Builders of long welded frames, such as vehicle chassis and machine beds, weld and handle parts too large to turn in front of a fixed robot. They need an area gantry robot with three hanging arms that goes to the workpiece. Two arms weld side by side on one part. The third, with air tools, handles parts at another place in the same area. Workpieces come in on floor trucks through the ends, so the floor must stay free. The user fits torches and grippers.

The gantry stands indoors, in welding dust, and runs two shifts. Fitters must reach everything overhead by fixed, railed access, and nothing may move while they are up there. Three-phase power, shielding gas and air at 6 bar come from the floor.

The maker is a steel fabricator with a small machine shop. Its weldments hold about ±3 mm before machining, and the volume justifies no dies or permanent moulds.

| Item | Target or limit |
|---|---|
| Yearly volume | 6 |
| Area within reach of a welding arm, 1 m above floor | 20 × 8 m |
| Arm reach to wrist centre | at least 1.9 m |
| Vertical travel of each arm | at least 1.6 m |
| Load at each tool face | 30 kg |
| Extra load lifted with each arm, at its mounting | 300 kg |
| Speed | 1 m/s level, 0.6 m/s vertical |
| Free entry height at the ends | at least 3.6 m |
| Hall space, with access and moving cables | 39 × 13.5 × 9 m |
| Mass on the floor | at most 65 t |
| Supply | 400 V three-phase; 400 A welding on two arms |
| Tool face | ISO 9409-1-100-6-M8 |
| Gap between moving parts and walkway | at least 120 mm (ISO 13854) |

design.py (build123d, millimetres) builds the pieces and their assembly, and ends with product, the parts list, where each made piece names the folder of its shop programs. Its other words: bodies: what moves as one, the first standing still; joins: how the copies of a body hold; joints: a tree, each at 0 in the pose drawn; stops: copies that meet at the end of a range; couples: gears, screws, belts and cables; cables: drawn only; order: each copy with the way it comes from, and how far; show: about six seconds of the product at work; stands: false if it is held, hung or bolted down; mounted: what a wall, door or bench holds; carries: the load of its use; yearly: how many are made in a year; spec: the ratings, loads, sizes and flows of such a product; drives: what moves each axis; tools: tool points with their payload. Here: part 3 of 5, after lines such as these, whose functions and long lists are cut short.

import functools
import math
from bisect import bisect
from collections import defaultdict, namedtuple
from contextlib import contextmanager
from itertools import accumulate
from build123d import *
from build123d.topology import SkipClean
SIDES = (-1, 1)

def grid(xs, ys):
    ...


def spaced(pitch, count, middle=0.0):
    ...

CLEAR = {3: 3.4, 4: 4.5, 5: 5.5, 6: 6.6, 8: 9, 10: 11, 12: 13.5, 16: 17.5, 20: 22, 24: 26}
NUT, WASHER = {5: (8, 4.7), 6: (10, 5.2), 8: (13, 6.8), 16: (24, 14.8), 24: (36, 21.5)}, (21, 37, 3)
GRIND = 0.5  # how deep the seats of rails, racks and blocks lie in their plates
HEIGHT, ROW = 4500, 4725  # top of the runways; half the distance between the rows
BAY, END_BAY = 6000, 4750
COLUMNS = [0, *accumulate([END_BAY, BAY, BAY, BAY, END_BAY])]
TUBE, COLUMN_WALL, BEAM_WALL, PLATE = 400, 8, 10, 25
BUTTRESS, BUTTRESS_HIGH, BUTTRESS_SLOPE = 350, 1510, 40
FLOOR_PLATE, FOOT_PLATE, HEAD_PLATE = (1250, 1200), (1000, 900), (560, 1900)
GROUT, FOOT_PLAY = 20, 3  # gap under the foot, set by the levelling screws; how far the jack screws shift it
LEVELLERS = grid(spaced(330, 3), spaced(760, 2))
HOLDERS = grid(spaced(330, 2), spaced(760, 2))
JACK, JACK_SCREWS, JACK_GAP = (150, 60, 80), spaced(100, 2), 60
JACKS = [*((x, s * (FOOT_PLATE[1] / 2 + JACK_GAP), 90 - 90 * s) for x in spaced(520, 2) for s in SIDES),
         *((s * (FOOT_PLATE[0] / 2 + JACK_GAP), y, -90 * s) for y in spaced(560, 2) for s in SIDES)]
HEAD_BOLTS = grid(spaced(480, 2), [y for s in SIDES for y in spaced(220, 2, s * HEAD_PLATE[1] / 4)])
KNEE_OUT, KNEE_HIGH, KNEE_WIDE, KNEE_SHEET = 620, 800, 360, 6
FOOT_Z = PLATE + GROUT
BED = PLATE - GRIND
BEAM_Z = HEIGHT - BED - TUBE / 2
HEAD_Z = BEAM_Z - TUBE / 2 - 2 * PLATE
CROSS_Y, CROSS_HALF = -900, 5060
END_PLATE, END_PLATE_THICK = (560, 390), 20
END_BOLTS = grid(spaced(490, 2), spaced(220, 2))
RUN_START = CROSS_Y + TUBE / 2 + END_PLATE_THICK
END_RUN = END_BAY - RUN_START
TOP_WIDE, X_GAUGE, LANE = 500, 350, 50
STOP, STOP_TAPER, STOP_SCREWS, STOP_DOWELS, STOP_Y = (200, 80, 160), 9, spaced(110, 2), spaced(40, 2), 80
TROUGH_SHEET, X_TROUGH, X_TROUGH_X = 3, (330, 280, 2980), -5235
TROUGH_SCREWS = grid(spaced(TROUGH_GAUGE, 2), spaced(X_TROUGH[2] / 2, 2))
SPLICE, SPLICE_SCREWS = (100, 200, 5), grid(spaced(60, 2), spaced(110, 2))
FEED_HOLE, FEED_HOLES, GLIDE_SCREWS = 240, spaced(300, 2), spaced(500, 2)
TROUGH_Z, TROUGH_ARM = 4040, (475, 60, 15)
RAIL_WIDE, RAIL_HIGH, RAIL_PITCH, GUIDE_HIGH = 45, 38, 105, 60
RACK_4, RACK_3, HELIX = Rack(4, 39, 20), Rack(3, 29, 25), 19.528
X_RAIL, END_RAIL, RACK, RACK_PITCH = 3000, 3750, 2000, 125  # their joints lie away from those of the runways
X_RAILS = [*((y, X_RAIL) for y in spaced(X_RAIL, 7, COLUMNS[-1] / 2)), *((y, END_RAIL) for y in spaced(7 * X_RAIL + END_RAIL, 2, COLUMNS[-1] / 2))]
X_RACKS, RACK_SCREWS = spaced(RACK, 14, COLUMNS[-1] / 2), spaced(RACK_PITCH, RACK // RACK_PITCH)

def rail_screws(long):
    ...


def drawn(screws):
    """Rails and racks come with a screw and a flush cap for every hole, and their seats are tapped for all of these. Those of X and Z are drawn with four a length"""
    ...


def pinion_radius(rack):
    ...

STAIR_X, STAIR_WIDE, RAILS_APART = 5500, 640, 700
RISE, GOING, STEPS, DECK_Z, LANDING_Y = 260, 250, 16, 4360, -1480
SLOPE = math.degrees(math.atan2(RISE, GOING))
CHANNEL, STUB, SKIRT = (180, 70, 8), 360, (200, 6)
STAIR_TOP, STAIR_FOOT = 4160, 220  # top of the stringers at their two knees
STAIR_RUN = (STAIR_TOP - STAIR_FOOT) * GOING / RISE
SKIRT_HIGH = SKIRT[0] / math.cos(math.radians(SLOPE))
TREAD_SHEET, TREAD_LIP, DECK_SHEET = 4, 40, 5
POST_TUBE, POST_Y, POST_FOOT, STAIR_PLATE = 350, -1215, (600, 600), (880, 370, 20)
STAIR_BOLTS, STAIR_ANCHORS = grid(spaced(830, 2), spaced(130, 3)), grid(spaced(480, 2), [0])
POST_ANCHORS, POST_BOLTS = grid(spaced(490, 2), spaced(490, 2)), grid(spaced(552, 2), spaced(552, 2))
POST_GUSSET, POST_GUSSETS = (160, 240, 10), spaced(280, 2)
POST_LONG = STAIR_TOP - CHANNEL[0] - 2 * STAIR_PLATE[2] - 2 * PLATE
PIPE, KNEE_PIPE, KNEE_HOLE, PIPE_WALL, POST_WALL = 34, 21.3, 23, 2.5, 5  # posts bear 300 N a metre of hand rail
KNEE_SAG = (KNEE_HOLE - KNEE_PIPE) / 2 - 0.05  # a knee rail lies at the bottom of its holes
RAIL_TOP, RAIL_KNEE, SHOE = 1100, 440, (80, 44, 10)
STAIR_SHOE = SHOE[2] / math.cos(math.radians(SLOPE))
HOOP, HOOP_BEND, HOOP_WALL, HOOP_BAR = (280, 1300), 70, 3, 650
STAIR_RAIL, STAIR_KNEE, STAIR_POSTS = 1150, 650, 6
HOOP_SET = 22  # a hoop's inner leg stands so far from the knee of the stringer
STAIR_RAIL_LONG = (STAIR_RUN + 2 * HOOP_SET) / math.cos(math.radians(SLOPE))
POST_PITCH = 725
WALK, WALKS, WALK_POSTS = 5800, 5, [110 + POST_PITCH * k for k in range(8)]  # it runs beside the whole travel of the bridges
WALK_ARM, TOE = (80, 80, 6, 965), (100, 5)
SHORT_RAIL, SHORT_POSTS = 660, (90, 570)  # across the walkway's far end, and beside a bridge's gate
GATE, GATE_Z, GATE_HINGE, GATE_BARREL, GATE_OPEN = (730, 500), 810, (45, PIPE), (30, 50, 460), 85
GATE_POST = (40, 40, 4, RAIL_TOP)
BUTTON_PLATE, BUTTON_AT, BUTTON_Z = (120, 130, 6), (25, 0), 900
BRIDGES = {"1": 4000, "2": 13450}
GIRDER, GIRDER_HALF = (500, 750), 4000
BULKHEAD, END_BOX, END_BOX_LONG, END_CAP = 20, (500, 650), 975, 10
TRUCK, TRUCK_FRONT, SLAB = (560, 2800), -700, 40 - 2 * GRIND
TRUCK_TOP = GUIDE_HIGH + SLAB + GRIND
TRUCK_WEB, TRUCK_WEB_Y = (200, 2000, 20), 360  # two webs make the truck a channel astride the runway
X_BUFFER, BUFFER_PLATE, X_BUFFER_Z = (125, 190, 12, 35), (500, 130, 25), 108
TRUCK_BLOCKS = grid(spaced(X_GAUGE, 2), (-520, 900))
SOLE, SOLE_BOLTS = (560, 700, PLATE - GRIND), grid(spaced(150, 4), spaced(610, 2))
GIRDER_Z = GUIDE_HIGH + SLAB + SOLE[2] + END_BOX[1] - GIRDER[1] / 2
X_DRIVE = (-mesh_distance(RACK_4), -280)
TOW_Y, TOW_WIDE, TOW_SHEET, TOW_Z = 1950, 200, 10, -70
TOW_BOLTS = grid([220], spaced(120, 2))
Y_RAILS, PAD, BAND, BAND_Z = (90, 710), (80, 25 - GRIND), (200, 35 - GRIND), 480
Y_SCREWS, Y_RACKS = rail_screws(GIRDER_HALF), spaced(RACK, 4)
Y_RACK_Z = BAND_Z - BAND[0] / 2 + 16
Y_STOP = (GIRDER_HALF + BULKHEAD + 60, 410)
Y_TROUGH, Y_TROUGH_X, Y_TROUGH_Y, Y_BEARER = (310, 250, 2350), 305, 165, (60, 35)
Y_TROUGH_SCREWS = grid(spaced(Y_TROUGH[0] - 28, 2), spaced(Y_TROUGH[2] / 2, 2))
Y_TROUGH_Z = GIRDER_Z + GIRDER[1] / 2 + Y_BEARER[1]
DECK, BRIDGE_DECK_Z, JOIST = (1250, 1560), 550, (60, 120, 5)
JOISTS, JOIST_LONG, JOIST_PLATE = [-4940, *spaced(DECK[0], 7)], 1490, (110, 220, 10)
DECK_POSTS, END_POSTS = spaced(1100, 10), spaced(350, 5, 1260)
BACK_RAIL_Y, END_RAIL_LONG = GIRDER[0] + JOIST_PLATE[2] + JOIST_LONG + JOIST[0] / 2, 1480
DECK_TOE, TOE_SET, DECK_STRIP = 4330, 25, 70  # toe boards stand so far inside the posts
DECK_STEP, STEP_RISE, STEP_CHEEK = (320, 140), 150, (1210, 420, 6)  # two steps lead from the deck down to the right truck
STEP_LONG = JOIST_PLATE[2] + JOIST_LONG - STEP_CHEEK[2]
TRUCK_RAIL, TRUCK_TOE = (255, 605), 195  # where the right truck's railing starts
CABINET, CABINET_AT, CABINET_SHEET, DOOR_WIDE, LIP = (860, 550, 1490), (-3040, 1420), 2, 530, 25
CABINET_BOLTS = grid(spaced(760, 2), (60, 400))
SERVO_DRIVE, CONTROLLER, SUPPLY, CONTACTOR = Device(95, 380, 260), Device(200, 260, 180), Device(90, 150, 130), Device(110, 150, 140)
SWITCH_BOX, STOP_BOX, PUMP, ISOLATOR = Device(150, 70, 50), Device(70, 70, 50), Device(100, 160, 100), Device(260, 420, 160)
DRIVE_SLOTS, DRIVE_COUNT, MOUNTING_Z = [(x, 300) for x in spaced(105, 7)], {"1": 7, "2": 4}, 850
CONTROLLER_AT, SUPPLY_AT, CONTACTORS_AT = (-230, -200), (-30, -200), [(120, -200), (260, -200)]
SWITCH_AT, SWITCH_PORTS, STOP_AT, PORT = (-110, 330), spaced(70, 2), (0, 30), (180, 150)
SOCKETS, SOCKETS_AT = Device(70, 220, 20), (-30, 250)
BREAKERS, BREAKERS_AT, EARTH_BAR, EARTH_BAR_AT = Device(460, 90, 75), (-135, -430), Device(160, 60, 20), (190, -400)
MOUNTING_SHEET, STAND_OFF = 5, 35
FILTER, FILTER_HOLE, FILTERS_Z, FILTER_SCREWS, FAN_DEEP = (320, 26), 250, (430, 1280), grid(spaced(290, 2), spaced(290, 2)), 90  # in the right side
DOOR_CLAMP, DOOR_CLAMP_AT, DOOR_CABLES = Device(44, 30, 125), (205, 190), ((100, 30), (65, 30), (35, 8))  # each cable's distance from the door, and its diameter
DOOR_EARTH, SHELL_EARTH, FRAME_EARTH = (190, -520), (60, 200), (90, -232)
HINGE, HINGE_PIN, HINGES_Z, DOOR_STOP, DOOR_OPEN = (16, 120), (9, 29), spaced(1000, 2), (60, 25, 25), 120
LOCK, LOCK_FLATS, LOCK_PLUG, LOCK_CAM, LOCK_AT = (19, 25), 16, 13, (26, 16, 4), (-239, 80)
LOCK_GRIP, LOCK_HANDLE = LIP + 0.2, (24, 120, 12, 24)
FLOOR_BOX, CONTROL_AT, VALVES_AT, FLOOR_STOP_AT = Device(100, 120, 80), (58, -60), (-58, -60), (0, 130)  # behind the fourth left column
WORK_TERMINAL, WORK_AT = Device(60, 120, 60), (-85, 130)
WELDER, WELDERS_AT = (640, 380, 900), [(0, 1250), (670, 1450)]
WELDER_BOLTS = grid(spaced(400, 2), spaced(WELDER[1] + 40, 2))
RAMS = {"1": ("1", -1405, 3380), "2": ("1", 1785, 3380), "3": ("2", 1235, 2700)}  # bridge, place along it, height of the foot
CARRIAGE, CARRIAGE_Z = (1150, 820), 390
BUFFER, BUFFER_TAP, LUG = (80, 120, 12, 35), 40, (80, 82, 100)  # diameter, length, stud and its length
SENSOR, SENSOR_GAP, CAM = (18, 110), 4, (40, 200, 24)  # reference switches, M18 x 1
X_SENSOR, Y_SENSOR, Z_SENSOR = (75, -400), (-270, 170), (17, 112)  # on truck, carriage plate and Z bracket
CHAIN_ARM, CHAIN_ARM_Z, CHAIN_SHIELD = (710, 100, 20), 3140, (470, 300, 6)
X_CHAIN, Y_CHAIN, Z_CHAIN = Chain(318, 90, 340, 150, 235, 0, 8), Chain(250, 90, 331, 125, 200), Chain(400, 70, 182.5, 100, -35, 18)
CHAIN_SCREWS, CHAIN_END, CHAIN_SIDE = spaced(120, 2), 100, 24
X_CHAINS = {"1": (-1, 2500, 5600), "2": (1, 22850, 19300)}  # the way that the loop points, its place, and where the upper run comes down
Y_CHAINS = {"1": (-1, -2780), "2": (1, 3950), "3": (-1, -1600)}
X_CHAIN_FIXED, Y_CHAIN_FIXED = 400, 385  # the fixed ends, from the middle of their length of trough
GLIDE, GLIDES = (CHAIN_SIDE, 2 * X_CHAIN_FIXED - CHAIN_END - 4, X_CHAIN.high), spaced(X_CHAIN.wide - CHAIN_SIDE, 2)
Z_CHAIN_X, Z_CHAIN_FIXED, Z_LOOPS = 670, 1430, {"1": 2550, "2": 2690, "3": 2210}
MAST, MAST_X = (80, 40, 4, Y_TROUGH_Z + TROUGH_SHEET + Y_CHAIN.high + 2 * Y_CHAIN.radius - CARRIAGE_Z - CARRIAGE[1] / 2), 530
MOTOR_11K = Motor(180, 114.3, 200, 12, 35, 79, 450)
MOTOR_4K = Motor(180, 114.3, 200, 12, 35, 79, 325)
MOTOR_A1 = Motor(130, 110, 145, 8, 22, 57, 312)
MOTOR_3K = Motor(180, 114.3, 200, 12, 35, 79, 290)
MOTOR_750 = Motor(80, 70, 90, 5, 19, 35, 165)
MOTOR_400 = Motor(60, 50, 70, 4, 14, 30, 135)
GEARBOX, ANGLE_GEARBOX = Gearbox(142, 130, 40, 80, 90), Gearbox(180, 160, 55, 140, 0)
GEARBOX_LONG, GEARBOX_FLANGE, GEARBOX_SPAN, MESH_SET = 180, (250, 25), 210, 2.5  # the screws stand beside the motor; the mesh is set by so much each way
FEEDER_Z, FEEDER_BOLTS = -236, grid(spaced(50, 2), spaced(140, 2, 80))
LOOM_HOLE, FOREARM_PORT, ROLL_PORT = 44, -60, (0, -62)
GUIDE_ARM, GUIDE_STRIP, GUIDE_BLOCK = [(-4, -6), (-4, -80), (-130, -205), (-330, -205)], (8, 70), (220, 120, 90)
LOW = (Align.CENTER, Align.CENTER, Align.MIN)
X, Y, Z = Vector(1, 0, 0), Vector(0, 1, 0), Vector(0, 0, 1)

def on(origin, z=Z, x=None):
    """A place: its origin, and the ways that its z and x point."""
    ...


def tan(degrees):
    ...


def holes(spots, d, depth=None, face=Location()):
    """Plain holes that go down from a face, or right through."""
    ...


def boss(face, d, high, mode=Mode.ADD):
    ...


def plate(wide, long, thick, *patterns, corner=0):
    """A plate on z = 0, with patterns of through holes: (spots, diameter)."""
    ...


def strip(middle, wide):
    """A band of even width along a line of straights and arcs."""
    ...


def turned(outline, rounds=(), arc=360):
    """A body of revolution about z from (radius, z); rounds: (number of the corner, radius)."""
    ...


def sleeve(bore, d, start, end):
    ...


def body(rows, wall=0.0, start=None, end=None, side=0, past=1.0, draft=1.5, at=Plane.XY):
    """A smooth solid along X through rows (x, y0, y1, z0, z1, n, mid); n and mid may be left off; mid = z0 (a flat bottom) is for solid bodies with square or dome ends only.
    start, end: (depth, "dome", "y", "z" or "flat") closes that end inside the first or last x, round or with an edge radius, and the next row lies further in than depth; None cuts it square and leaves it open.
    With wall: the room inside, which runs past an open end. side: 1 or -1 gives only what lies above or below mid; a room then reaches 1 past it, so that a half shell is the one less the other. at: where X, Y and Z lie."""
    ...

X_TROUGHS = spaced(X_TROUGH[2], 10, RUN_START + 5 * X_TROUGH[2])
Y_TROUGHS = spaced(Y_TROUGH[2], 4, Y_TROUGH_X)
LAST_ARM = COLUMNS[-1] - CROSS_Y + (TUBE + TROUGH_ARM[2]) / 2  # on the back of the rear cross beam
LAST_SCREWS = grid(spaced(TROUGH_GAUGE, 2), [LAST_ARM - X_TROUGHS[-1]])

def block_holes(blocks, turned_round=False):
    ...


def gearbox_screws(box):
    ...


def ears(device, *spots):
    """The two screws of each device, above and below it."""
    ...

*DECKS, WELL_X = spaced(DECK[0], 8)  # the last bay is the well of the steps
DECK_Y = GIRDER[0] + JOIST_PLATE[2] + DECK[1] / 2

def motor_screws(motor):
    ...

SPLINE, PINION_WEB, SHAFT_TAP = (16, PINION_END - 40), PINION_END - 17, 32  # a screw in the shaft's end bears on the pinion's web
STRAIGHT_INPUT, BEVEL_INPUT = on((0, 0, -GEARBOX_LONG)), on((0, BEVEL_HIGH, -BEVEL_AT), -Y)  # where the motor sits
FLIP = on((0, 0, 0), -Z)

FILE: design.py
@functools.cache
def whole_chain(chain, loop, *run):
    """An energy chain in the xy plane: from its fixed end's screws at the origin along x to the loop, and back through run to the screws of its moving end."""
    side, bar, half = CHAIN_SIDE, 10, chain.high / 2
    end = Vector(*run[-1])
    with BuildLine() as path:
        Line((-CHAIN_END / 2, 0), (loop, 0))
        ThreePointArc((loop, 0), (loop + chain.radius, chain.radius), (loop, 2 * chain.radius))
        back = [(loop, 2 * chain.radius), *run[:-1], (end.X - CHAIN_END / 2, end.Y)]
        FilletPolyline(*back, radius=2 * chain.radius) if run[:-1] else Line(*back)
    middle = Wire(path.edges())
    count = round(middle.length / chain.pitch)
    links = [on(middle @ (k / count), Z, middle % (k / count)) for k in range(2, count - 1)]
    with BuildPart() as part:
        for z in (-chain.wide / 2, chain.wide / 2 - side):
            extrude(Pos(0, 0, z) * strip(middle, chain.high), side, Z)
        with BuildSketch():
            with Locations((0, bar / 2 - half), (end.X, end.Y + half - bar / 2)):  # end brackets
                Rectangle(CHAIN_END, bar)
        extrude(amount=chain.wide / 2 - side, both=True)
        if chain.foot:
            with Locations(on((0, -half, 0), -Y)):
                Box(CHAIN_END, chain.wide, chain.foot, align=LOW)
            holes(grid([0], CHAIN_SCREWS), 11, chain.foot, on((0, bar - half, 0), Y))
        holes(grid([0], CHAIN_SCREWS), CLEAR[6], bar, on((0, -half - chain.foot, 0), -Y))
        holes(grid([0], CHAIN_SCREWS), CLEAR[6], bar, on(end + Y * half, Y))
    stay = Box(chain.pitch / 3, bar, chain.wide - side)
    with SkipClean():
        return part.part.fuse(*[link * Pos(0, s * (half - bar / 2 - chain.inset)) * stay for link in links for s in SIDES])


def make_chain(chain, *sizes, towed=False):
    """The run that lies still, or the loop and the run that is towed; the links don't unroll"""
    whole = whole_chain(chain, *sizes)
    with BuildPart() as part:
        add(whole)
        split(bisect_by=Plane((0, chain.lying + (0.02 if towed else -0.02), 0), z_dir=Y), keep=Keep.TOP if towed else Keep.BOTTOM)
    return part.part


def make_device(device, knob=0):
    """A housed electrical unit on two ears, with its terminal strip or its knob."""
    with BuildPart() as part:
        add(plate(device.wide, device.high, device.deep, corner=5))
        add(plate(min(device.wide - 10, 50), device.high + 40, 4, (ears(device, (0, 0)), CLEAR[5])))
        with Locations((0, 0, device.deep)):
            if knob:
                add(turned([(0, 0), (knob / 3, 0), (knob / 3, knob / 4), (knob / 2, knob / 4), (knob / 2, knob * 0.6), (0, knob * 0.6)], [(4, knob / 6)]))
            else:
                Box(device.wide / 3, 0.8 * device.high, 12, align=LOW)
    return part.part


def make_cable_clamp():
    with BuildPart() as part:
        add(make_device(DOOR_CLAMP))
        for out, d in DOOR_CABLES:
            holes([(0, out - CABINET_SHEET)], d, face=on((0, 0, 0), -Y))
    return part.part


def make_reference_switch():
    """A plain barrel without its lock nut"""
    d, long = SENSOR
    return turned([(0, 0), (d / 2, 0), (d / 2, long - 10), (6, long - 10), (6, long), (0, long)])


def make_hinge_half(side):
    """Side -1: the lower half, with the pin and the shell's leaf; 1: the upper, with the door's."""
    (d, long), (pin, lift) = HINGE, HINGE_PIN
    with BuildPart() as part:
        add(turned([(0, 0), (d / 2, 0), (d / 2, side * long / 2), (0, side * long / 2)], [(2, 5.5)]))
        with Locations((0.5 - d / 2, -side * 10.5, side * (long / 4 + 0.5))):
            Box(3, 17, long / 2 - 1)
        add(sleeve(0, pin, 0, lift)) if side < 0 else add(sleeve(0, pin + 0.2, 0, lift + 1), mode=Mode.SUBTRACT)
    return part.part


def make_gate_hinge():
    """The barrel with the closing spring, its two lugs for the post, and the peg that ends the swing."""
    (pin, d, long), post = GATE_BARREL, -Vector(*GATE_HINGE)
    peg = Rot(0, 0, GATE_OPEN + math.degrees(math.asin((PIPE / 2 + 6) / d)))
    with BuildPart() as part:
        Cylinder(d / 2, long - 0.1)
        with Locations(*[on(post / 2 + Z * z, Z, post) for z in spaced(long - 120, 2)]):
            Box(post.length, 20, 60)
        with Locations(peg * Pos(d / 2, 0, long / 2 - 16)):
            Box(d + 16, 16, 12)
        boss(peg * Pos(d, 0, long / 2 - 10), 12, 40)
        holes([tuple(post)], PIPE)
        holes([(0, 0)], pin + 0.1)
    return part.part


def make_gate_leaf():
    (wide, high), (pin, d, long) = GATE, GATE_BARREL
    with BuildPart() as part:
        with BuildLine(Plane.XZ):
            FilletPolyline((0, -high / 2), (wide, -high / 2), (wide, high / 2), (0, high / 2), radius=40)
        with BuildSketch(Plane(on((0, 0, -high / 2), X))):
            Circle(PIPE / 2)
        sweep()
        Cylinder(pin / 2, long)
        for s in SIDES:
            boss(Pos(0, 0, s * long / 2), d, s * (high - long))
    return part.part


def lock_section(play=0.0):
    with BuildSketch() as section:
        Circle((LOCK[0] + play) / 2)
        Rectangle(2 * LOCK[0], LOCK_FLATS + play, mode=Mode.INTERSECT)
    return section.sketch


def make_lock_barrel():
    with BuildPart() as part:
        extrude(lock_section(), -LOCK[1])
        boss(Location(), 23, 2.5)
        holes([(0, 0)], LOCK_PLUG + 0.1)
    return part.part


def make_lock_nut():
    with BuildPart() as part:
        with BuildSketch(Plane.XY.offset(-CABINET_SHEET)):
            RegularPolygon(11, 6, major_radius=False)
            Circle(LOCK[0] / 2, mode=Mode.SUBTRACT)
        extrude(amount=-3)
    return part.part


def make_lock_plug():
    wide, long, thick, out = LOCK_HANDLE
    with BuildPart() as part:
        add(sleeve(0, LOCK_PLUG, -LOCK_GRIP, out))
        with Locations((0, (long - wide) / 2, out)):
            add(plate(wide, long, thick, corner=10))
        with Locations((0, 0, out + thick)):
            Box(2.3, 7.8, 28, mode=Mode.SUBTRACT)  # keyway
    return part.part


def make_lock_tongue():
    """With the head of the screw that holds it on the plug's square end."""
    long, wide, thick = LOCK_CAM
    with BuildPart() as part:
        with Locations((long / 2 - wide / 4, 0, -LOCK_GRIP - thick)):
            add(plate(long + wide / 2, wide, thick, corner=6))
        add(sleeve(0, 9, -LOCK_GRIP - thick - 3.5, -LOCK_GRIP))
    return part.part


def make_filter(fan=False):
    """Louvres over a filter mat; the fan hangs behind it."""
    size, high = FILTER
    with BuildPart() as part:
        add(plate(size, size, high, (FILTER_SCREWS, CLEAR[5]), corner=10))
        with Locations(*[(0, y, high) for y in spaced(20, 13)]):
            Box(FILTER_HOLE, 10, high, mode=Mode.SUBTRACT)
        if fan:
            add(sleeve(FILTER_HOLE - 14, FILTER_HOLE - 4, -FAN_DEEP, 0))
            add(sleeve(0, 92, -FAN_DEEP, 0))
    return part.part

def make_welding_source():
    wide, deep, high = WELDER
    with BuildPart() as part:
        Box(wide, deep, high, align=LOW)
        fillet(part.edges().filter_by(Axis.Y).group_by(Axis.Z)[-1], 50)
        with BuildSketch(Plane.XZ):  # the carrying frame on top
            with Locations(*grid(spaced(wide / 2 - 20, 2), [high - 130])):
                RectangleRounded(wide / 2 - 80, 140, 30)
        extrude(amount=deep, both=True, mode=Mode.SUBTRACT)
        with Locations((0, 0, high - 130)):
            Box(wide, deep - 80, 130, mode=Mode.SUBTRACT)
        add(plate(wide - 160, deep + 80, 6, (WELDER_BOLTS, CLEAR[8])))
    return part.part


def make_wire_feeder():
    with BuildPart() as part:
        with Locations((0, 80)):
            add(plate(200, 250, 125, corner=20))
        with Locations((35, 140, 115)):
            add(plate(360, 380, 125, corner=30))
        fillet(part.edges().group_by(Axis.Z)[-1], 12)
        with Locations(*[(x, y, 240) for x, y in FEEDER_BOLTS]):
            CounterBoreHole(CLEAR[8] / 2, 12, 232)
    return part.part


def make_hose_guide():
    long, wide, high = GUIDE_BLOCK
    with BuildPart() as part:
        add(plate(long, wide, high, corner=15))
        holes(grid(spaced(100, 2), [high / 2 + 8]), 52, face=on((0, 0, 0), -Y))
        holes(grid(spaced(100, 2), [0]), 8, 20, FLIP)
    return part.part


def make_gland():
    with BuildPart() as part:
        add(turned([(6.5, -10), (10, -10), (10, 0), (11, 0), (11, 26), (6.5, 26)], [(4, 4)]))
        with BuildSketch():
            RegularPolygon(12, 6, major_radius=False)
            Circle(6.5, mode=Mode.SUBTRACT)
        extrude(amount=5)
    return part.part


def make_loom_bush():
    r = LOOM_HOLE / 2
    return turned([(r - 2, -20), (r - 0.5, -20), (r + 0.3, -18), (r + 0.3, 0), (r + 4, 0), (r + 3, 4), (r - 2, 4)])


def make_grommet(d, wall, bore):
    r = d / 2
    return turned([(bore / 2, -wall - 2), (r + 0.8, -wall - 2), (r + 0.8, -wall), (r, -wall), (r, 0), (r + 5, 0), (r + 3, 3), (bore / 2, 3)])


def make_entry_plate(n, side):
    """A rubber membrane, pierced for each cable, which it seals and grips."""
    with BuildPart() as part:
        add(make_grommet(PORT[0], CABINET_SHEET, 0))
        for spot, d in PORT_CABLES[f"bridge {n}", side]:
            holes([spot], d)
    return part.part


# ---------------------------------------------------------------- Where every copy goes, in the order of assembly

PLACES, BODIES, STAGES = defaultdict(list), defaultdict(list), [[]]
JOINS, JOINTS, COUPLES, DRIVES, STOPS, CABLES, TOOLS = ([] for _ in range(7))
HERE = Location()


class Site:
    """A body, and a frame on it in which pieces are placed."""

    def __init__(self, body, frame=HERE):
        self.body, self.frame = body, frame

    def at(self, place=HERE, body=None):
        return Site(body or self.body, self.frame * place)

    def point(self, *p):
        return [round(v, 2) for v in (self.frame * Pos(Vector(*p))).position]

    def way(self, v):
        return [round(c, 5) for c in (self.frame * Pos(Vector(v).normalized())).position - self.frame.position]

    def spots(self, *points):
        return [(self.body, Vector(self.point(*p))) for p in points]

    def copy(self, piece, place=HERE):
        PLACES[piece].append(self.frame * place)
        BODIES[self.body].append(name := f"{piece}-{len(PLACES[piece])}")
        return name

    def step(self, names, way=Z, travel=300):
        STAGES[-1].append({"put": list(names), "from": self.way(way), "travel": travel})

    def put(self, piece, place=HERE, way=Z, travel=300, weld=()):
        """One copy, or a list of them, in one step."""
        names = [self.copy(piece, p) for p in (place if isinstance(place, list) else [place])]
        self.step(names, way, travel)
        JOINS.extend([name, other, "weld"] for name in names for other in weld)
        return names if isinstance(place, list) else names[0]

    def screws(self, piece, spots, z=0):
        return self.put(piece, [Pos(x, y, z) for x, y in spots], travel=int(piece.rpartition("x")[2]) + 130)

    def nuts(self, piece, spots, z=0, travel=20):
        """Under the face at z."""
        return self.put(piece, [on((x, y, z), -Z) for x, y in spots], -Z, travel)

    @contextmanager
    def group(self, name, way=Z, travel=500):
        """What is put inside is built aside, and comes as one."""
        STAGES.append([])
        yield
        steps = STAGES.pop()
        COUNTS[name] += 1
        name = f"{name} {COUNTS[name]}"
        STAGES[-1].append({"group": name, "steps": steps})
        self.step(["@" + name], way, travel)

    def joint(self, name, kind, moves, axis=Z, **more):
        JOINTS.append({"name": name, "type": kind, "on": self.body, "moves": moves, "at": self.point(0, 0, 0), "axis": self.way(axis), **more})


COUNTS = defaultdict(int)
GROUND = Site("frame")


def place_column(site):
    plates = site.at(Pos(BUTTRESS / 2, 0))
    plates.put("Floor plate")
    with site.group("column"):
        foot = plates.put("Foot plate", Pos(0, 0, FOOT_Z))
        tube = site.put("Column tube", Pos(0, 0, FOOT_Z + PLATE), weld=[foot])
        side = site.at(Pos((TUBE + BUTTRESS) / 2, 0, FOOT_Z + PLATE))
        buttress = side.put("Buttress", way=X, weld=[foot, tube])
        side.put("Buttress cap", Location((0, 0, BUTTRESS_HIGH), (0, BUTTRESS_SLOPE, 0)), X, weld=[buttress])
        head = site.put("Head plate", Pos(0, 0, HEAD_Z), weld=[tube])
        for s in SIDES:
            knee = site.at(on((0, s * TUBE / 2, HEAD_Z - KNEE_HIGH), Z, s * X))
            cheeks = knee.put("Knee cheek", [on((x - KNEE_SHEET / 2, 0, 0), X) for x in spaced(KNEE_WIDE - KNEE_SHEET, 2)], Y, 900, [tube, head])
            knee.put("Knee web", on((0, KNEE_OUT / 2, KNEE_HIGH / 2), (0, KNEE_HIGH, -KNEE_OUT)), Y, 900, cheeks)
    plates.put("Nut M24", [Pos(x, y, FOOT_Z + PLATE) for x, y in LEVELLERS])
    plates.screws("Bolt M24x130", LEVELLERS, PLATE + 130)
    plates.put("Washer M20", [Pos(x, y, FOOT_Z + PLATE) for x, y in HOLDERS])
    plates.screws("Bolt M20x70", HOLDERS, FOOT_Z + PLATE + WASHER[2])
    jacks = [Location((x, y, PLATE), turn) for x, y, turn in JACKS]
    plates.put("Jack block", jacks)
    plates.put("Screw M16x100", [jack * Pos(x, 0, JACK[2]) for jack in jacks for x in JACK_SCREWS], travel=200)
    for jack in jacks:
        plates.at(jack * on((0, 130 - JACK_GAP, GROUT + PLATE / 2), Y)).screws("Bolt M20x130", [(0, 0)])
    return tube


def place_trough_arms(places, way, beam):
    GROUND.put("Trough arm", [on((-ROW - TUBE / 2, y - TROUGH_ARM[2] / 2, TROUGH_Z), Y, -X) for y in places], way, weld=[beam])


def place_runway(s, y, way, long):
    """One length from y on; an end length has its outer column, its end plate and its stops."""
    site, end = GROUND.at(on((s * ROW, y, 0), Z, way * X)), long == END_RUN
    with site.group("runway"):
        tube = site.put("End runway" if end else "Runway", on((0, 0, BEAM_Z), Y))
        bed = site.put("End rail bed" if end else "Rail bed", Pos(0, long / 2, HEIGHT - BED), weld=[tube])
        for v in (v + X_SENSOR[1] for v in BRIDGES.values() if 0 < (v - y) * way < long):
            GROUND.put("Switch cam", Pos(s * (ROW + X_SENSOR[0]), v, HEIGHT + GRIND), weld=[bed])
        pads = [(long, -1), *([(-RUN_START, 1), (-RUN_START, -1)] if end else [(0, 1)])]
        site.put("Runway pad", [Pos(0, v + t * HEAD_PLATE[1] / 4, HEAD_Z + PLATE) for v, t in pads], -Z, weld=[tube])
        if end:
            site.put("Runway end plate", on((0, 0, BEAM_Z), -Y), -Y, weld=[tube])
        if s < 0:
            arms = [v for m in X_TROUGHS for v in spaced(X_TROUGH[2] / 2, 2, m) if 0 < (v - y) * way < long]
            place_trough_arms(arms, -X, tube)
        elif arms := [v for v in spaced(WALK / 2, 2 * WALKS, WALK_START + WALKS * WALK / 2 - 120) if 0 < (v - y) * way < long]:
            GROUND.put("Walk arm", [on((ROW + TUBE / 2, v, WALK_Z - (CHANNEL[0] + WALK_ARM[1]) / 2), X) for v in arms], X, weld=[tube])


def place_track(s):
    """The rails and racks of one runway, laid across its joints once it is level."""
    top = GROUND.at(Pos(s * ROW, 0, HEIGHT))
    for y, long in X_RAILS:
        top.put("X rail" if long == X_RAIL else "X end rail", [Pos(x, y) for x in spaced(X_GAUGE, 2)])
        top.at(Pos(0, y)).screws("Screw M12x40", grid(spaced(X_GAUGE, 2), drawn(rail_screws(long))), RAIL_HIGH - 17)
    RACKS[s] = {y: top.put("X rack", on((0, y, 0), Z, -s * X)) for y in X_RACKS}
    top.screws("Screw M8x45", [(0, y + v) for y in X_RACKS for v in drawn(RACK_SCREWS)], RACK_4.size - 9)


def rack_at(line, place):
    return RACKS[line][min(RACKS[line], key=lambda middle: abs(middle - place))]


WALK_START, WALK_Z, RACKS = LANDING_Y + STUB, DECK_Z - DECK_SHEET - CHANNEL[0] / 2, {}
ENDS = {way: GROUND.at(on((0, y, 0), Z, way * X)) for way, y in ((1, 0), (-1, COLUMNS[-1]))}
ISOLATOR_SITE = GROUND.at(on((TUBE / 2 + STAND_OFF - ROW, COLUMNS[3], 400), X))
STATION = GROUND.at(on((-ROW, COLUMNS[3] + TUBE / 2 + STAND_OFF, 1200), Y, -X))


def place_device(site, piece, device, spot, on_sheet=False, screw="Screw M5x12"):
    site.put(piece, Pos(*spot), travel=device.deep + 100)
    site.screws("Screw M5x16" if on_sheet else screw, ears(device, spot), 4)
    if on_sheet:
        site.nuts("Lock nut M5", ears(device, spot), -CABINET_SHEET)


def place_earth_stud(site, spot, sheet=CABINET_SHEET):
    """On bare metal; the lug and its toothed washer aren't drawn"""
    site.screws("Screw M8x20", [spot])
    site.nuts("Lock nut M8", [spot], -sheet)


def place_sensor(face, spot, down):
    """Screwed through a slab, over a cam on the face that lies so far down."""
    face.put("Reference switch", Pos(*spot, CAM[2] + SENSOR_GAP - down), travel=SENSOR[1])


def place_frame():
    columns = [GROUND.at(on((s * ROW, y, 0), Z, s * X)) for s in SIDES for y in COLUMNS]
    tubes = [place_column(site) for site in columns]
    for site in (ISOLATOR_SITE, STATION):
        with site.group("isolator plate"):
            site.put("Isolator plate", on((0, 0, 0), Y), weld=[tubes[3]])
            place_earth_stud(site, FRAME_EARTH, MOUNTING_SHEET)
    place_device(ISOLATOR_SITE, "Mains isolator", ISOLATOR, (0, 0))
    for piece, device, spot in (("Stop button", STOP_BOX, FLOOR_STOP_AT), ("Control box", FLOOR_BOX, CONTROL_AT), ("Valve block", FLOOR_BOX, VALVES_AT),
                                ("Work terminal", WORK_TERMINAL, WORK_AT)):
        place_device(STATION, piece, device, spot)
    for s in SIDES:
        place_runway(s, RUN_START, 1, END_RUN)
        for y in COLUMNS[1:-2]:
            place_runway(s, y, 1, BAY)
        place_runway(s, COLUMNS[-1] - RUN_START, -1, END_RUN)
    for site in columns:
        for s in SIDES:
            bolts = [site.copy("Bolt M24x100", Pos(x, y, HEAD_Z + 2 * PLATE)) for x, y in HEAD_BOLTS if s * x > 0]
            STAGES[-1].append({"put": bolts, "path": [Z * 110, Vector(site.way(s * X)) * 60, Z * 600]})
        site.at(on((0, 0, HEAD_Z), -Z)).put("Nut M24", [Pos(x, y) for x, y in HEAD_BOLTS])
    for way, site in ENDS.items():
        with site.group("cross beam", -Y):
            half = site.put("Cross beam", on((0, CROSS_Y, BEAM_Z), -X))
            half = site.put("Cross beam", on((0, CROSS_Y, BEAM_Z), X), X, weld=[half])
            if way < 0:
                place_trough_arms([LAST_ARM], Y, half)
        face, spots = site.at(on((0, RUN_START, BEAM_Z), Y)), [(s * ROW + x, z) for s in SIDES for x, z in END_BOLTS]
        face.screws("Bolt M16x50", spots)
        face.nuts("Nut M16", spots, -END_PLATE_THICK - BEAM_WALL, 40)
    for s in SIDES:
        place_track(s)
    for y in X_TROUGHS:
        site = GROUND.at(Pos(X_TROUGH_X, y, TROUGH_Z))
        site.put("X trough", on((0, 0, 0), Y, -X))
        site.screws("Screw M6x16", TROUGH_SCREWS if y < X_TROUGHS[-1] else TROUGH_SCREWS[::2] + LAST_SCREWS, TROUGH_SHEET)
    for y in X_TROUGHS[1:]:
        seam = GROUND.at(on((X_TROUGH_X - X_TROUGH[0] / 2, y - X_TROUGH[2] / 2, TROUGH_Z + X_TROUGH[1] / 2), -X))
        seam.put("Trough splice")
        seam.screws("Screw M5x8", SPLICE_SCREWS, SPLICE[2])
    feed = GROUND.at(Pos(X_TROUGH_X, X_TROUGHS[5], TROUGH_Z + TROUGH_SHEET))
    JOINS.extend([grommet, "X trough-6", "snap"] for grommet in feed.put("Trough grommet", [Pos(0, y) for y in FEED_HOLES]))
    feed.put("Glide bar", [Pos(x, 0) for x in GLIDES])
    feed.at(FLIP).screws("Screw M6x25", grid(GLIDES, GLIDE_SCREWS), TROUGH_SHEET)
    # The rear end stays open for the loop of the second chain.
    GROUND.put("Trough end", on((X_TROUGH_X, RUN_START, TROUGH_Z + X_TROUGH[1] / 2), -Y), -Y, weld=["X trough-1"])


def place_railing(site, kind, posts):
    """Along the site's x; posts: (place, the copy that it stands on)."""
    shoes = site.put("Post shoe", [Pos(x, 0) for x, base in posts])
    names = site.put("Rail post", [Pos(x, 0, SHOE[2]) for x, base in posts])
    JOINS.extend([shoe, other, "weld"] for shoe, name, (x, base) in zip(shoes, names, posts) for other in (name, base))
    site.put(f"{kind} knee rail", on((0, 0, RAIL_KNEE - KNEE_SAG), X), X, posts[-1][0] + PIPE, names)
    site.put(f"{kind} hand rail", on((0, 0, RAIL_TOP), X), weld=names)
    return names


def place_gate(site, along, inward, post, latch, kind="Gate"):
    """site: the foot of its post; it shuts against the latch post, and opens away from the drop."""
    COUNTS["gate"] += 1
    name = f"gate {COUNTS['gate']}"
    axis = site.at(on(along * GATE_HINGE[0] + inward * GATE_HINGE[1] + Z * GATE_Z, along.cross(inward), along))
    hinge, leaf = axis.copy(f"{kind} hinge"), axis.at(body=name).copy(f"{kind} leaf")
    axis.step([hinge, leaf], Vector(*GATE_HINGE), 60)
    JOINS.append([hinge, post, "weld"])
    axis.joint(name, "hinge", name, range=[0, GATE_OPEN], holds_by="hand")
    STOPS.extend({"joint": name, "at": angle, "between": [leaf, other]} for angle, other in ((0, latch), (GATE_OPEN, hinge)))


def place_stair():
    post = GROUND.at(Pos(STAIR_X, POST_Y))
    post.put("Post floor plate")
    stair = GROUND.at(Pos(STAIR_X, LANDING_Y, STAIR_TOP))
    foot = stair.at(Pos(0, -STAIR_RUN, STAIR_FOOT - STAIR_TOP))
    knees = ((stair, 1), (foot, -1))
    soles = [site.at(Pos(0, y, -CHANNEL[0] - STAIR_PLATE[2])) for site, y in ((stair, POST_Y - LANDING_Y), (foot, 30 - STUB / 2))]
    with post.group("landing post", X, 800):
        base = post.put("Post foot", Pos(0, 0, PLATE))
        tube = post.put("Landing post", Pos(0, 0, 2 * PLATE), weld=[base])
        seat = soles[0].put("Stair seat", Pos(0, 0, -STAIR_PLATE[2]), weld=[tube])
        for s in SIDES:
            side = post.at(on((s * POST_TUBE / 2, 0, 2 * PLATE + POST_LONG - POST_GUSSET[1]), Z, s * X))
            side.put("Post gusset", [on((0, y + POST_GUSSET[2] / 2, 0), -Y) for y in POST_GUSSETS], X, weld=[tube, seat])
    post.screws("Bolt M16x45", POST_BOLTS, 2 * PLATE)
    post.screws("Stud M24x130", POST_ANCHORS, 131)
    post.put("Nut M24", [Pos(x, y, 2 * PLATE) for x, y in POST_ANCHORS])
    soles[1].put("Stair seat", Pos(0, 0, -STAIR_PLATE[2]))
    down, drop = Vector(0, -GOING, -RISE).normalized(), Vector(0, tan(SLOPE / 2), -1) * (CHANNEL[0] / 2)
    with stair.group("stair"):
        treads = stair.put("Tread", [on((0, GOING / 2 - k * GOING, DECK_Z - STAIR_TOP - k * RISE), X, -Y) for k in range(1, STEPS + 1)])
        landing = stair.put("Landing tread", on((0, STUB / 2, DECK_Z - STAIR_TOP), X, -Y))
        plates = [site.put("Stair sole", way=-Z) for site in soles]
        for s, hand in zip(SIDES, ("left", "right")):
            web, out = X * (s * STAIR_WIDE / 2), s * X
            stringer = stair.put(f"Stringer {hand}", on(web + drop, down, out.cross(down)), out)
            skirt = stair.put("Skirt", on(web + out * (SKIRT[1] / 2) + Z * (SKIRT_HIGH / 2), X, down), out, weld=[stringer, *treads[:-1]])
            stubs = [site.put(f"Stringer stub {hand}", on(web + drop, way * Y, out.cross(way * Y)), out, weld=[stringer, sole]) for (site, way), sole in zip(knees, plates)]
            ends = [site.put("Skirt end", on(web + (0, way * STUB / 2, round(SKIRT_HIGH) / 2), out), out, weld=[stub, skirt]) for (site, way), stub in zip(knees, stubs)]
            JOINS.extend([[landing, ends[0], "weld"], [treads[-1], stubs[1], "weld"]])
            rail, hoops = stair.at(Pos(s * RAILS_APART / 2, 0)), []
            for (site, way), stub in zip(knees, stubs):
                hoop = site.at(on((s * RAILS_APART / 2, way * HOOP_SET, 0), Z, way * Y))
                hoops.append(hoop.copy("Hoop"))
                with hoop.group("hoop", X):
                    hoop.step(hoops[-1:])
                    hoop.put("Hoop bar", on((0, 0, HOOP_BAR), X, Z), -Z, HOOP_BAR + PIPE, hoops[-1:])
                JOINS.append([hoops[-1], stub, "weld"])
                if way > 0:
                    start = down * (HOOP_SET / down.Y)
                    with rail.group("stair rail", -Y):
                        feet = [start + down * (k * STAIR_RAIL_LONG / (STAIR_POSTS + 1)) for k in range(1, STAIR_POSTS + 1)]
                        shoes = rail.put("Post shoe", [on(spot, down.cross(X), down) for spot in feet], weld=[stringer])
                        posts = [rail.put("Stair post", on(spot + Z * STAIR_SHOE, Z, Y), weld=[shoe]) for spot, shoe in zip(feet, shoes)]
                        rails = [rail.put("Stair knee rail", on(start + Z * (STAIR_KNEE + KNEE_SAG / down.Y), down, X.cross(down)), down, STAIR_RAIL_LONG, posts),
                                 rail.put("Stair hand rail", on(start + Z * STAIR_RAIL, down, X.cross(down)), weld=posts)]
            JOINS.extend([a, b, "weld"] for a in rails for b in hoops)
        foot.put("Stair front", on(drop - Y * STUB, -Y), -Y, weld=[f"Stringer stub {hand}-2" for hand in ("left", "right")])
    for site in soles:
        site.screws("Stud M16x100", STAIR_BOLTS, 101 - STAIR_PLATE[2])
        site.put("Nut M16", [Pos(x, y, STAIR_PLATE[2]) for x, y in STAIR_BOLTS])


WALK_BUTTONS = {k: GROUND.at(on((STAIR_X + RAILS_APART / 2 + 45, WALK_START + k * WALK + WALK_POSTS[2] - PIPE / 2, DECK_Z + BUTTON_Z), -Y)) for k in (1, 3)}


def place_walkway():
    inner = []
    for k in range(WALKS):
        site = GROUND.at(Pos(STAIR_X, WALK_START + k * WALK))
        beams = site.put("Walk channel", [on((s * STAIR_WIDE / 2, 0, WALK_Z), Y, s * Z) for s in SIDES], weld=[f"Walk arm-{2 * k + n}" for n in (1, 2)])
        plates = [site.put("Walk plate", Pos(0, y, DECK_Z - DECK_SHEET), weld=beams) for y in spaced(WALK / 2, 2, WALK / 2)]
        site.put("Toe board", [on((s * (STAIR_WIDE / 2 - TOE[1]), WALK / 2, DECK_Z + TOE[0] / 2), s * X, Z) for s in SIDES], weld=plates)
        posts = [(y, plates[y > WALK / 2]) for y in WALK_POSTS]
        sides = [site.at(on((s * RAILS_APART / 2, 0, DECK_Z), Z, Y)) for s in SIDES]
        inner.append(place_railing(sides[0], "Inner" if k < WALKS - 1 else "Walk", posts))
        outer = place_railing(sides[1], "Walk", posts)
        first = site.at(Pos(-RAILS_APART / 2, WALK_POSTS[0], DECK_Z))
        if k:
            place_gate(first, -Y, X, inner[k][0], inner[k - 1][-1])
        else:
            place_gate(first, X, Y, inner[k][0], outer[0], "Stair gate")
        if k in WALK_BUTTONS:
            WALK_BUTTONS[k].put("Button plate", weld=[outer[2]])
            place_device(WALK_BUTTONS[k].at(Pos(0, 0, BUTTON_PLATE[2])), "Stop button", STOP_BOX, BUTTON_AT)
    end = site.at(Pos(0, WALK - SHOE[1], DECK_Z))
    with end.group("end railing"):
        place_railing(end.at(Pos(-SHORT_RAIL / 2, 0)), "Short", [(x, plates[1]) for x in SHORT_POSTS])
    end.put("Short toe board", on((0, -TOE_SET, TOE[0] / 2), -Y, Z), weld=plates[1:])


MOTORS = {MOTOR_11K: "Motor 11 kW", MOTOR_4K: "Motor 4 kW", MOTOR_A1: "Motor 3800 W", MOTOR_3K: "Motor 3 kW", MOTOR_750: "Motor 750 W", MOTOR_400: "Motor 400 W"}
MOTOR_SCREWS = {12: "Screw M12x40", 8: "Screw M8x25", 5: "Screw M5x16", 4: "Screw M4x12"}
MOTOR_SITES = {}


def place_motor(site, motor, axis):
    """The rotor is a body of its own; gives the stator and the rotor."""
    kind = MOTORS[motor]
    fixed = [site.copy(f"{kind} {part}") for part in ("stator", "case", "brake", "encoder")]
    rotor = site.at(body=f"{axis} rotor").copy(f"{kind} rotor")
    site.step([*fixed, rotor], -Z, motor.long + 100)
    site.at(FLIP).screws(MOTOR_SCREWS[motor.screw], motor_screws(motor), motor.frame / 10)
    site.joint(f"{axis} rotor", "hinge", f"{axis} rotor")
    MOTOR_SITES[axis] = site, motor
    return [fixed[0], rotor]


def place_rack_drive(site, axis, name, motor, box, rack, rack_copy, toward, travel, plugs=0):
    """Gearbox, pinion and motor; toward: from the pinion to the rack; travel: the way that the pinion goes along it; plugs: how far the motor is turned."""
    kind, ratio, seat, wheel = ("Angle gearbox", 20, BEVEL_INPUT, "Z pinion") if box == ANGLE_GEARBOX else ("Gearbox", 10, STRAIGHT_INPUT, f"Pinion m{rack.module}")
    turning, seat = site.at(body=f"{name} pinion"), seat * Rot(0, 0, plugs)
    case, output, sun = site.copy(f"{kind} case"), turning.copy(f"{kind} output"), site.at(seat, f"{name} rotor").copy(f"{kind} input")
    with site.group("rack drive", -Z, 140):
        site.step([case, output, sun], -Z, 120)
        pinion = turning.put(wheel, travel=60)
        turning.screws("Screw M16x50", [(0, 0)], PINION_WEB)
    site.at(FLIP).screws("Screw M12x50", gearbox_screws(box), GEARBOX_FLANGE[1])
    site.joint(f"{name} pinion", "hinge", turning.body)
    by = place_motor(site.at(seat), motor, name)
    JOINS.append([sun, by[1], "press"])  # the hub is clamped on the keyed shaft by a screw of its own
    turn = -Vector(site.way(Z)).cross(toward).dot(travel) * math.degrees(1 / pinion_radius(rack))
    COUPLES.append({"follows": f"{name} pinion", "drive": axis, "ratio": round(turn, 4), "between": [pinion, rack_copy], "unit": True})
    COUPLES.append({"follows": f"{name} rotor", "drive": f"{name} pinion", "ratio": ratio, "between": [sun, output], "unit": True})
    return by


def place_chain(piece, site, moving, chain, end):
    """site: the chain's frame at its fixed end; moving: the body that tows it. It is one chain, long enough for the whole travel, drawn as two rigid pieces"""
    STAGES[-1].append({"put": [site.copy(f"{piece} fixed"), site.at(body=moving).copy(f"{piece} towed")], "in_place": "threaded"})
    seat = site.at(on((0, -chain.high / 2 - chain.foot, 0), Y))
    seat.screws("Screw M6x20" if chain.foot else "Screw M6x25", grid([0], CHAIN_SCREWS), 10)
    if not chain.foot:
        seat.nuts("Lock nut M6", grid([0], CHAIN_SCREWS), -TROUGH_SHEET, 15)
    site.at(on((end[0], end[1] + chain.high / 2 - 10, 0), -Y), moving).screws("Screw M6x20", grid([0], CHAIN_SCREWS))
    CHAIN_SITES[piece] = site, site.at(body=moving)


CHAIN_SITES = {}
X_CHAIN_Z, Y_CHAIN_Z = TROUGH_Z + TROUGH_SHEET + X_CHAIN.high / 2, Y_TROUGH_Z + TROUGH_SHEET + Y_CHAIN.high / 2


def x_chain(n):
    """The fixed end's place, and the chain's sizes from there."""
    way, loop, low = X_CHAINS[n]
    fixed, z = X_TROUGHS[5] + way * X_CHAIN_FIXED, HEIGHT + TOW_Z - X_CHAIN.high / 2 - X_CHAIN_Z
    loop, low, end = (way * (y - fixed) for y in (loop, low, BRIDGES[n] + TOW_Y))
    return fixed, (X_CHAIN, loop, (loop - 150, 2 * X_CHAIN.radius), (low, z), (end, z))


def y_chain(n):
    way, loop = Y_CHAINS[n]
    fixed = Y_TROUGH_X + way * (Y_TROUGH[2] / 2 - Y_CHAIN_FIXED)
    return fixed, (Y_CHAIN, way * (loop - fixed), (way * (RAMS[n][1] + MAST_X - fixed), 2 * Y_CHAIN.radius))


def z_chain(n):
    return Z_CHAIN_FIXED, (Z_CHAIN, Z_LOOPS[n] - Z_CHAIN_FIXED, (RAMS[n][2] - HEIGHT + CHAIN_ARM_Z - Z_CHAIN_FIXED, 2 * Z_CHAIN.radius))


def port_face(side):
    return on((side * CABINET[0] / 2, CABINET[1] / 2, 6 + PORT[1]), side * X)


def place_cabinet(site, n, deck):
    wide, deep, high = CABINET
    middle = site.at(Pos(0, 0, 6 + high / 2))
    panel_x, door_x = -(DOOR_WIDE + 4) / 2, (wide - DOOR_WIDE) / 2
    back = site.at(Pos(0, deep - CABINET_SHEET - STAND_OFF, MOUNTING_Z))
    with site.group("cabinet"):
        floor = site.put("Cabinet floor", Pos(0, (deep - LIP) / 2))
        shell = middle.put("Cabinet shell", on((0, deep, 0), Z, -X), weld=[floor])
        back.put("Mounting plate", way=-Y, travel=deep, weld=[shell])
        panel = middle.put("Cabinet panel", Pos(panel_x, -LIP), -Y, weld=[floor, shell])
        roof = site.put("Cabinet roof", Pos(0, (deep - LIP) / 2, 6 + high), weld=[shell, panel])
        frame = middle.put("Door frame", on((door_x - 2, 0, 0), -Y), -Y, weld=[floor, shell, panel, roof])
    site.screws("Screw M8x25", CABINET_BOLTS, 6)
    site.nuts("Lock nut M8", CABINET_BOLTS, -DECK_SHEET)
    for s in SIDES:
        JOINS.append([site.at(port_face(s)).put("Port grommet" if s < 0 else f"Entry plate {n}", travel=20), shell, "snap"])
    inside = back.at(on((0, 0, 0), -Y))
    for piece, device, spots in (("Servo drive", SERVO_DRIVE, DRIVE_SLOTS[:DRIVE_COUNT[n]]), ("Motion controller", CONTROLLER, [CONTROLLER_AT]),
                                 ("Power supply", SUPPLY, [SUPPLY_AT]), ("Safety contactor", CONTACTOR, CONTACTORS_AT),
                                 ("Breaker block", BREAKERS, [BREAKERS_AT]), ("Earth bar", EARTH_BAR, [EARTH_BAR_AT])):
        for x, y in spots:  # in through the door, then sideways to its place
            path = [Y * -10, X * (door_x - x), Y * -600] if x < 0 else [Y * -600]
            STAGES[-1].append({"put": [inside.copy(piece, Pos(x, y))], "path": path})
        inside.screws("Screw M5x12", ears(device, *spots), 4)
    side = site.at(on((wide / 2, 0, 0), X))
    place_earth_stud(side, SHELL_EARTH)
    for piece, z in zip(("Filter fan", "Outlet filter"), FILTERS_Z):
        seat = side.at(Pos(deep / 2, z))
        seat.put(piece)
        seat.screws("Screw M5x35", FILTER_SCREWS, FILTER[1])
        seat.nuts("Lock nut M5", FILTER_SCREWS, -CABINET_SHEET)
    for piece, device, spot in (("Stop button", STOP_BOX, STOP_AT), ("Socket strip", SOCKETS, SOCKETS_AT)):
        place_device(middle.at(on((panel_x, -LIP, 0), -Y)), piece, device, spot, on_sheet=True)
    leaf = middle.at(Pos(door_x, -LIP), f"door {n}")
    front = leaf.at(on((0, 0, 0), -Y))
    lock = front.at(on((*LOCK_AT, 0), Z, -X))
    with front.group("door"):
        door = leaf.put("Cabinet door")
        place_device(front, "Main switch", SWITCH_BOX, SWITCH_AT, on_sheet=True)
        place_earth_stud(front, DOOR_EARTH)
        front.put("Cable clamp", on((*DOOR_CLAMP_AT, -CABINET_SHEET), -Z), -Z)
        front.screws("Screw M5x16", ears(DOOR_CLAMP, DOOR_CLAMP_AT))
        front.nuts("Lock nut M5", ears(DOOR_CLAMP, DOOR_CLAMP_AT), -CABINET_SHEET - 4)
        plug = lock.at(body=f"lock {n}")
        lock.step([lock.copy("Lock barrel"), plug.copy("Lock plug")], travel=40)
        lock.put("Lock nut", way=-Z, travel=40)
        plug.put("Lock tongue", way=-Z, travel=40)
    STAGES[-1][-1] = {"put": STAGES[-1][-1]["put"], "path": [X * 16, Y * -500]}
    pins = middle.at(Pos((wide + HINGE[0]) / 2 + 1, -1))
    bumper = pins.put("Door stop", Rot(0, 0, DOOR_OPEN) * Pos(-400, 1 - LIP - DOOR_STOP[1] / 2, -6 - high / 2), weld=[deck])
    for z in HINGES_Z:
        halves = pins.copy("Hinge pin half", Pos(0, 0, z)), pins.at(body=leaf.body).copy("Hinge socket half", Pos(0, 0, z))
        pins.step(halves, X, 50)
        JOINS.extend([half, sheet, "weld"] for half, sheet in zip(halves, (shell, door)))
    seal = leaf.copy("Door seal", on((0, CABINET_SHEET, 0), Y))
    STAGES[-1].append({"put": [seal], "in_place": "wound"})  # a strip from the roll, laid round the open door
    JOINS.append([seal, door, "glue"])
    pins.joint(leaf.body, "hinge", leaf.body, range=[0, DOOR_OPEN], after={f"lock {n}": 90}, holds_by="hand")
    lock.joint(f"lock {n}", "hinge", f"lock {n}", range=[0, 90], holds_by=[f"Lock barrel-{n}", f"Lock plug-{n}"])
    STOPS.extend({"joint": leaf.body, "at": angle, "between": [door, block]} for angle, block in ((0, frame), (DOOR_OPEN, bumper)))


def place_landing(top, slab):
    """The right truck is the way on to the deck: a railing, a toe board, and a gate opposite those of the walkway."""
    x, y = TRUCK_RAIL
    posts = place_railing(top.at(on((x, y, 0), Z, Y)), "Short", [(v, slab) for v in SHORT_POSTS])
    top.put("Short toe board", on((TRUCK_TOE, y + SHORT_RAIL / 2, TOE[0] / 2), X, Z), weld=[slab])
    foot = top.at(Pos(x, y + SHORT_POSTS[-1]))
    latch = foot.put("Gate post", Pos((GATE_POST[0] - PIPE) / 2, POST_PITCH), weld=[slab])
    place_gate(foot, Y, -X, posts[-1], latch)


def place_stop(site, screw):
    with site.group("stop"):
        block = site.put("Stop block")
        JOINS.extend([pin, block, "press"] for pin in site.put("Dowel 12x40", [Pos(x, 0, -20) for x in STOP_DOWELS], -Z, 30))  # m6 in H7
    site.screws(screw, grid(STOP_SCREWS, [0]), STOP[2])
    return block

def place_bridge(n, way):
    """way: the end of the runways that its guide blocks come from."""
    site, axis, buffers = GROUND.at(Pos(0, BRIDGES[n], HEIGHT), f"bridge {n}"), f"X{n}", {}
    GROUND.at(Pos(-ROW, BRIDGES[n], HEIGHT + RAIL_HIGH)).joint(axis, "slide", site.body, Y, **X_TRAVEL[n])
    top = GUIDE_HIGH + SLAB
    for s, hand in zip(SIDES, ("left", "right")):
        truck = site.at(Pos(s * ROW, 0))
        for y in sorted({y for x, y in TRUCK_BLOCKS})[::way]:
            truck.put("Guide block", [Pos(x, y) for x in spaced(X_GAUGE, 2)], way * Y, abs(BRIDGES[n] + y - COLUMNS[-(way > 0)]) + 1500)
        with truck.group("truck"):
            slab = truck.put("Truck" if s > 0 else "Left truck", Pos(0, 0, GUIDE_HIGH))
            truck.put("Truck web", [on((t * TRUCK[0] / 2, TRUCK_WEB_Y, GUIDE_HIGH - GRIND - TRUCK_WEB[0] / 2), -t * X, Z) for t in SIDES], -Z, weld=[slab])
            ends = {t: truck.at(on((0, y, X_BUFFER_Z), t * Y)) for t, y in zip(SIDES, (TRUCK_FRONT, TRUCK_FRONT + TRUCK[1]))}
            for end in ends.values():
                end.put("Buffer plate", weld=[slab])
            if s > 0:
                place_landing(truck.at(Pos(0, 0, TRUCK_TOP)), slab)
            for t, end in ends.items():
                buffers[t] = end.put("Bridge buffer", [Pos(x, 0, BUFFER_PLATE[2]) for x in spaced(X_GAUGE, 2)], travel=40)[-1]
        truck.screws("Screw M12x60", block_holes(TRUCK_BLOCKS), TRUCK_TOP)
        drive = truck.at(on((s * X_DRIVE[0], X_DRIVE[1], top), -Z, s * Y))
        by = place_rack_drive(drive, axis, f"{axis} {hand}", MOTOR_4K, GEARBOX, RACK_4, rack_at(s, BRIDGES[n] + X_DRIVE[1]), s * X, Y)
        place_sensor(truck.at(Pos(0, 0, top)), (s * X_SENSOR[0], X_SENSOR[1]), top)
    DRIVES.append({"joint": axis, "by": by, "rated": 6800, "peak": 17000, "speed": 1000, "brake": True})  # the motors of both trucks together; one is named
    mid, box_z = GIRDER[0] / 2, GIRDER_Z + (GIRDER[1] - END_BOX[1]) / 2
    with site.group("bridge", Z, 900):
        halves, boxes = {}, {}
        for s in SIDES:
            with site.group("girder half", s * X):
                halves[s] = site.put("Girder half", on((0, mid, GIRDER_Z), s * X), weld=list(halves.values()))
                for t, x in zip(SIDES, spaced(GIRDER_HALF - 300, 2, GIRDER_HALF / 2)):
                    site.put("Diaphragm", on((s * x, mid, GIRDER_Z), s * X), s * t * X, weld=[halves[s]])
            bulkhead = site.put("Bulkhead", on((s * GIRDER_HALF, mid, GIRDER_Z), s * X, s * Y), s * X, weld=[halves[s]])
            end = site.at(Pos(s * (GIRDER_HALF + BULKHEAD), mid, box_z))
            with end.group("end box", s * X):
                boxes[s] = end.put("End box", on((0, 0, 0), s * X, s * Y), weld=[bulkhead])
                site.put("Stop backing", on((s * Y_STOP[0], BEAM_WALL, Y_STOP[1]), Y, Z), -s * X, weld=[boxes[s]])
            end.put("End box cap", on((s * END_BOX_LONG, 0, 0), s * X), s * X, weld=[boxes[s]])
            end.put("End box rib", [on((0, y + s * END_CAP / 2, -END_BOX[1] / 2), -s * Y, s * X) for y in spaced(430, 2)], -Z, weld=[boxes[s], bulkhead])
            site.put("Sole plate", Pos(s * ROW, mid, top), -Z, weld=[boxes[s]])
            site.put("Y rail pad", [on((s * GIRDER_HALF / 2, 0, z), -Y, Z) for z in Y_RAILS], -Y, weld=[halves[s]])
            site.put("Rack band", on((s * GIRDER_HALF / 2, 0, BAND_Z), -Y, Z), -Y, weld=[halves[s]])

        def under(x):
            return [(halves if abs(x) < GIRDER_HALF else boxes)[1 if x >= 0 else -1]]

        for x in (x + Y_SENSOR[0] for number, x, foot in RAMS.values() if number == n):
            site.put("Switch cam", on((x + CAM[1] / 2 - SENSOR[0], 0, Y_SENSOR[1]), -Y, Z), -Y, weld=under(x))
        for x in spaced(Y_TROUGH[2] / 2, 8, Y_TROUGH_X):
            site.put("Trough bearer", Pos(x, Y_TROUGH_Y, Y_TROUGH_Z - Y_BEARER[1]), weld=under(x))
        roots = {x: site.at(on((x, GIRDER[0], BRIDGE_DECK_Z - DECK_SHEET - JOIST[1] / 2), Y)) for x in JOISTS}
        joists = {x: root.put("Joist", Pos(0, 0, JOIST_PLATE[2]), weld=[root.put("Joist plate", Pos(0, 30), weld=under(x))]) for x, root in roots.items()}
        edges = {s: site.put("Deck edge", on((0, BACK_RAIL_Y, BRIDGE_DECK_Z - DECK_SHEET - JOIST[1] / 2), s * X), Y, weld=[j for x, j in joists.items() if s * x > 0]) for s in SIDES}
        kinds = {1: "Cabinet deck plate", **({3: "Welder deck plate", 4: "Welder deck plate"} if n == "1" else {})}
        plates = [site.put(kinds.get(k, "Deck plate"), Pos(x, DECK_Y, BRIDGE_DECK_Z - DECK_SHEET),
                           weld=[edges[1 if x > 0 else -1], *(j for u, j in joists.items() if abs(u - x) <= DECK[0] / 2)]) for k, x in enumerate(DECKS)]
        plates.append(site.put("Deck strip", Pos(WELL_X, DECK_Y + (DECK[1] - DECK_STRIP) / 2, BRIDGE_DECK_Z - DECK_SHEET), weld=[edges[1]]))
        cheek = site.put("Step cheek", on((4 * DECK[0] - STEP_CHEEK[0] / 2, GIRDER[0] + STEP_LONG, BRIDGE_DECK_Z - 20 - STEP_CHEEK[1] / 2), Y), -Y, weld=[edges[1]])
        for k, x in enumerate(spaced(DECK_STEP[0], 2, ROW - TRUCK[0] / 2 - DECK_STEP[0]), 1):
            site.put("Deck step", on((x, GIRDER[0] + STEP_LONG / 2, BRIDGE_DECK_Z - k * STEP_RISE), Y), -Z, weld=[cheek, *under(x)])
        for s in SIDES:
            place_railing(site.at(on((0, BACK_RAIL_Y, BRIDGE_DECK_Z), Z, s * X)), "Deck", [(x, plates[int(s * x // DECK[0]) + 4]) for x in DECK_POSTS if x > 0])
        start = END_POSTS[-1] + 40
        place_railing(site.at(on((DECK_POSTS[0], start, BRIDGE_DECK_Z), Z, -Y)), "End", [(start - y, plates[0]) for y in END_POSTS[::-1]])
        toe = BRIDGE_DECK_Z + TOE[0] / 2
        for x in spaced(DECK_TOE, 2, 3 * DECK[0] - DECK_TOE):
            site.put("Deck toe board", on((x, BACK_RAIL_Y - TOE_SET, toe), -Y, Z), weld=[p for p, u in zip(plates, DECKS) if abs(u - x) < (DECK_TOE + DECK[0]) / 2])
        site.put("End toe board", on((DECK_POSTS[0] + TOE_SET, start - END_RAIL_LONG / 2, toe), X, Z), weld=plates[:1])
    site.screws("Bolt M20x55", [(s * ROW + x, mid + y) for s in SIDES for x, y in SOLE_BOLTS], top + SOLE[2])
    for s in SIDES:
        for z in Y_RAILS:
            rail = site.at(on((s * GIRDER_HALF / 2, -PAD[1], z), -Y, Z))
            rail.put("Y rail")
            rail.screws("Screw M12x40", grid([0], Y_SCREWS), RAIL_HIGH - 17)
    band = site.at(on((0, -BAND[1], Y_RACK_Z), -Y, -Z))
    RACKS[n] = {x: band.put("Y rack", Pos(0, x)) for x in Y_RACKS}
    band.screws("Screw M8x35", [(0, x + u) for x in Y_RACKS for u in RACK_SCREWS], RACK_3.size - 9)
    for x in Y_TROUGHS:
        trough = site.at(on((x, Y_TROUGH_Y, Y_TROUGH_Z), Z, Y))
        trough.put("Y trough", on((0, 0, 0), Y, -X))
        trough.screws("Screw M6x16", Y_TROUGH_SCREWS, TROUGH_SHEET)
    tow = site.at(on((-ROW, TOW_Y, 0), Z, -X))
    tow.put("Tow arm", on((0, 0, 0), -Y), X)
    tow.screws("Screw M12x30", TOW_BOLTS, TRUCK_TOP + TOW_SHEET)
    deck = site.at(Pos(0, 0, BRIDGE_DECK_Z))
    place_cabinet(deck.at(Pos(*CABINET_AT)), n, plates[2])
    for spot in WELDERS_AT * (n == "1"):
        deck.at(Pos(*spot)).put("Welding source")
        deck.at(Pos(*spot)).screws("Screw M8x25", WELDER_BOLTS, 6)
        deck.at(Pos(*spot)).nuts("Lock nut M8", WELDER_BOLTS, -DECK_SHEET)
    fixed, (chain, *_, end) = x_chain(n)
    way = X_CHAINS[n][0]
    place_chain(f"X chain {n}", GROUND.at(on((X_TROUGH_X, fixed, X_CHAIN_Z), way * X, way * Y)), site.body, chain, end)
    return site, buffers


X_NOSE = BUFFER_PLATE[2] + X_BUFFER[1]
X_FIRST = RUN_START + STOP_Y + STOP[1] / 2 + X_NOSE - TRUCK_FRONT
X_LAST = COLUMNS[-1] - X_FIRST - 2 * TRUCK_FRONT - TRUCK[1]
X_APART = TRUCK[1] + 2 * X_NOSE
X_TRAVEL = {"1": {"range": [X_FIRST - BRIDGES["1"], X_LAST - X_APART - BRIDGES["1"]], "after": {"X2": X_LAST - BRIDGES["2"]}},
            "2": {"range": [X_FIRST + X_APART - BRIDGES["2"], X_LAST - BRIDGES["2"]], "after": {"X1": X_FIRST - BRIDGES["1"]}}}
Y_LAST = Y_STOP[0] - STOP[1] / 2 - BUFFER[1] - CARRIAGE[0] / 2
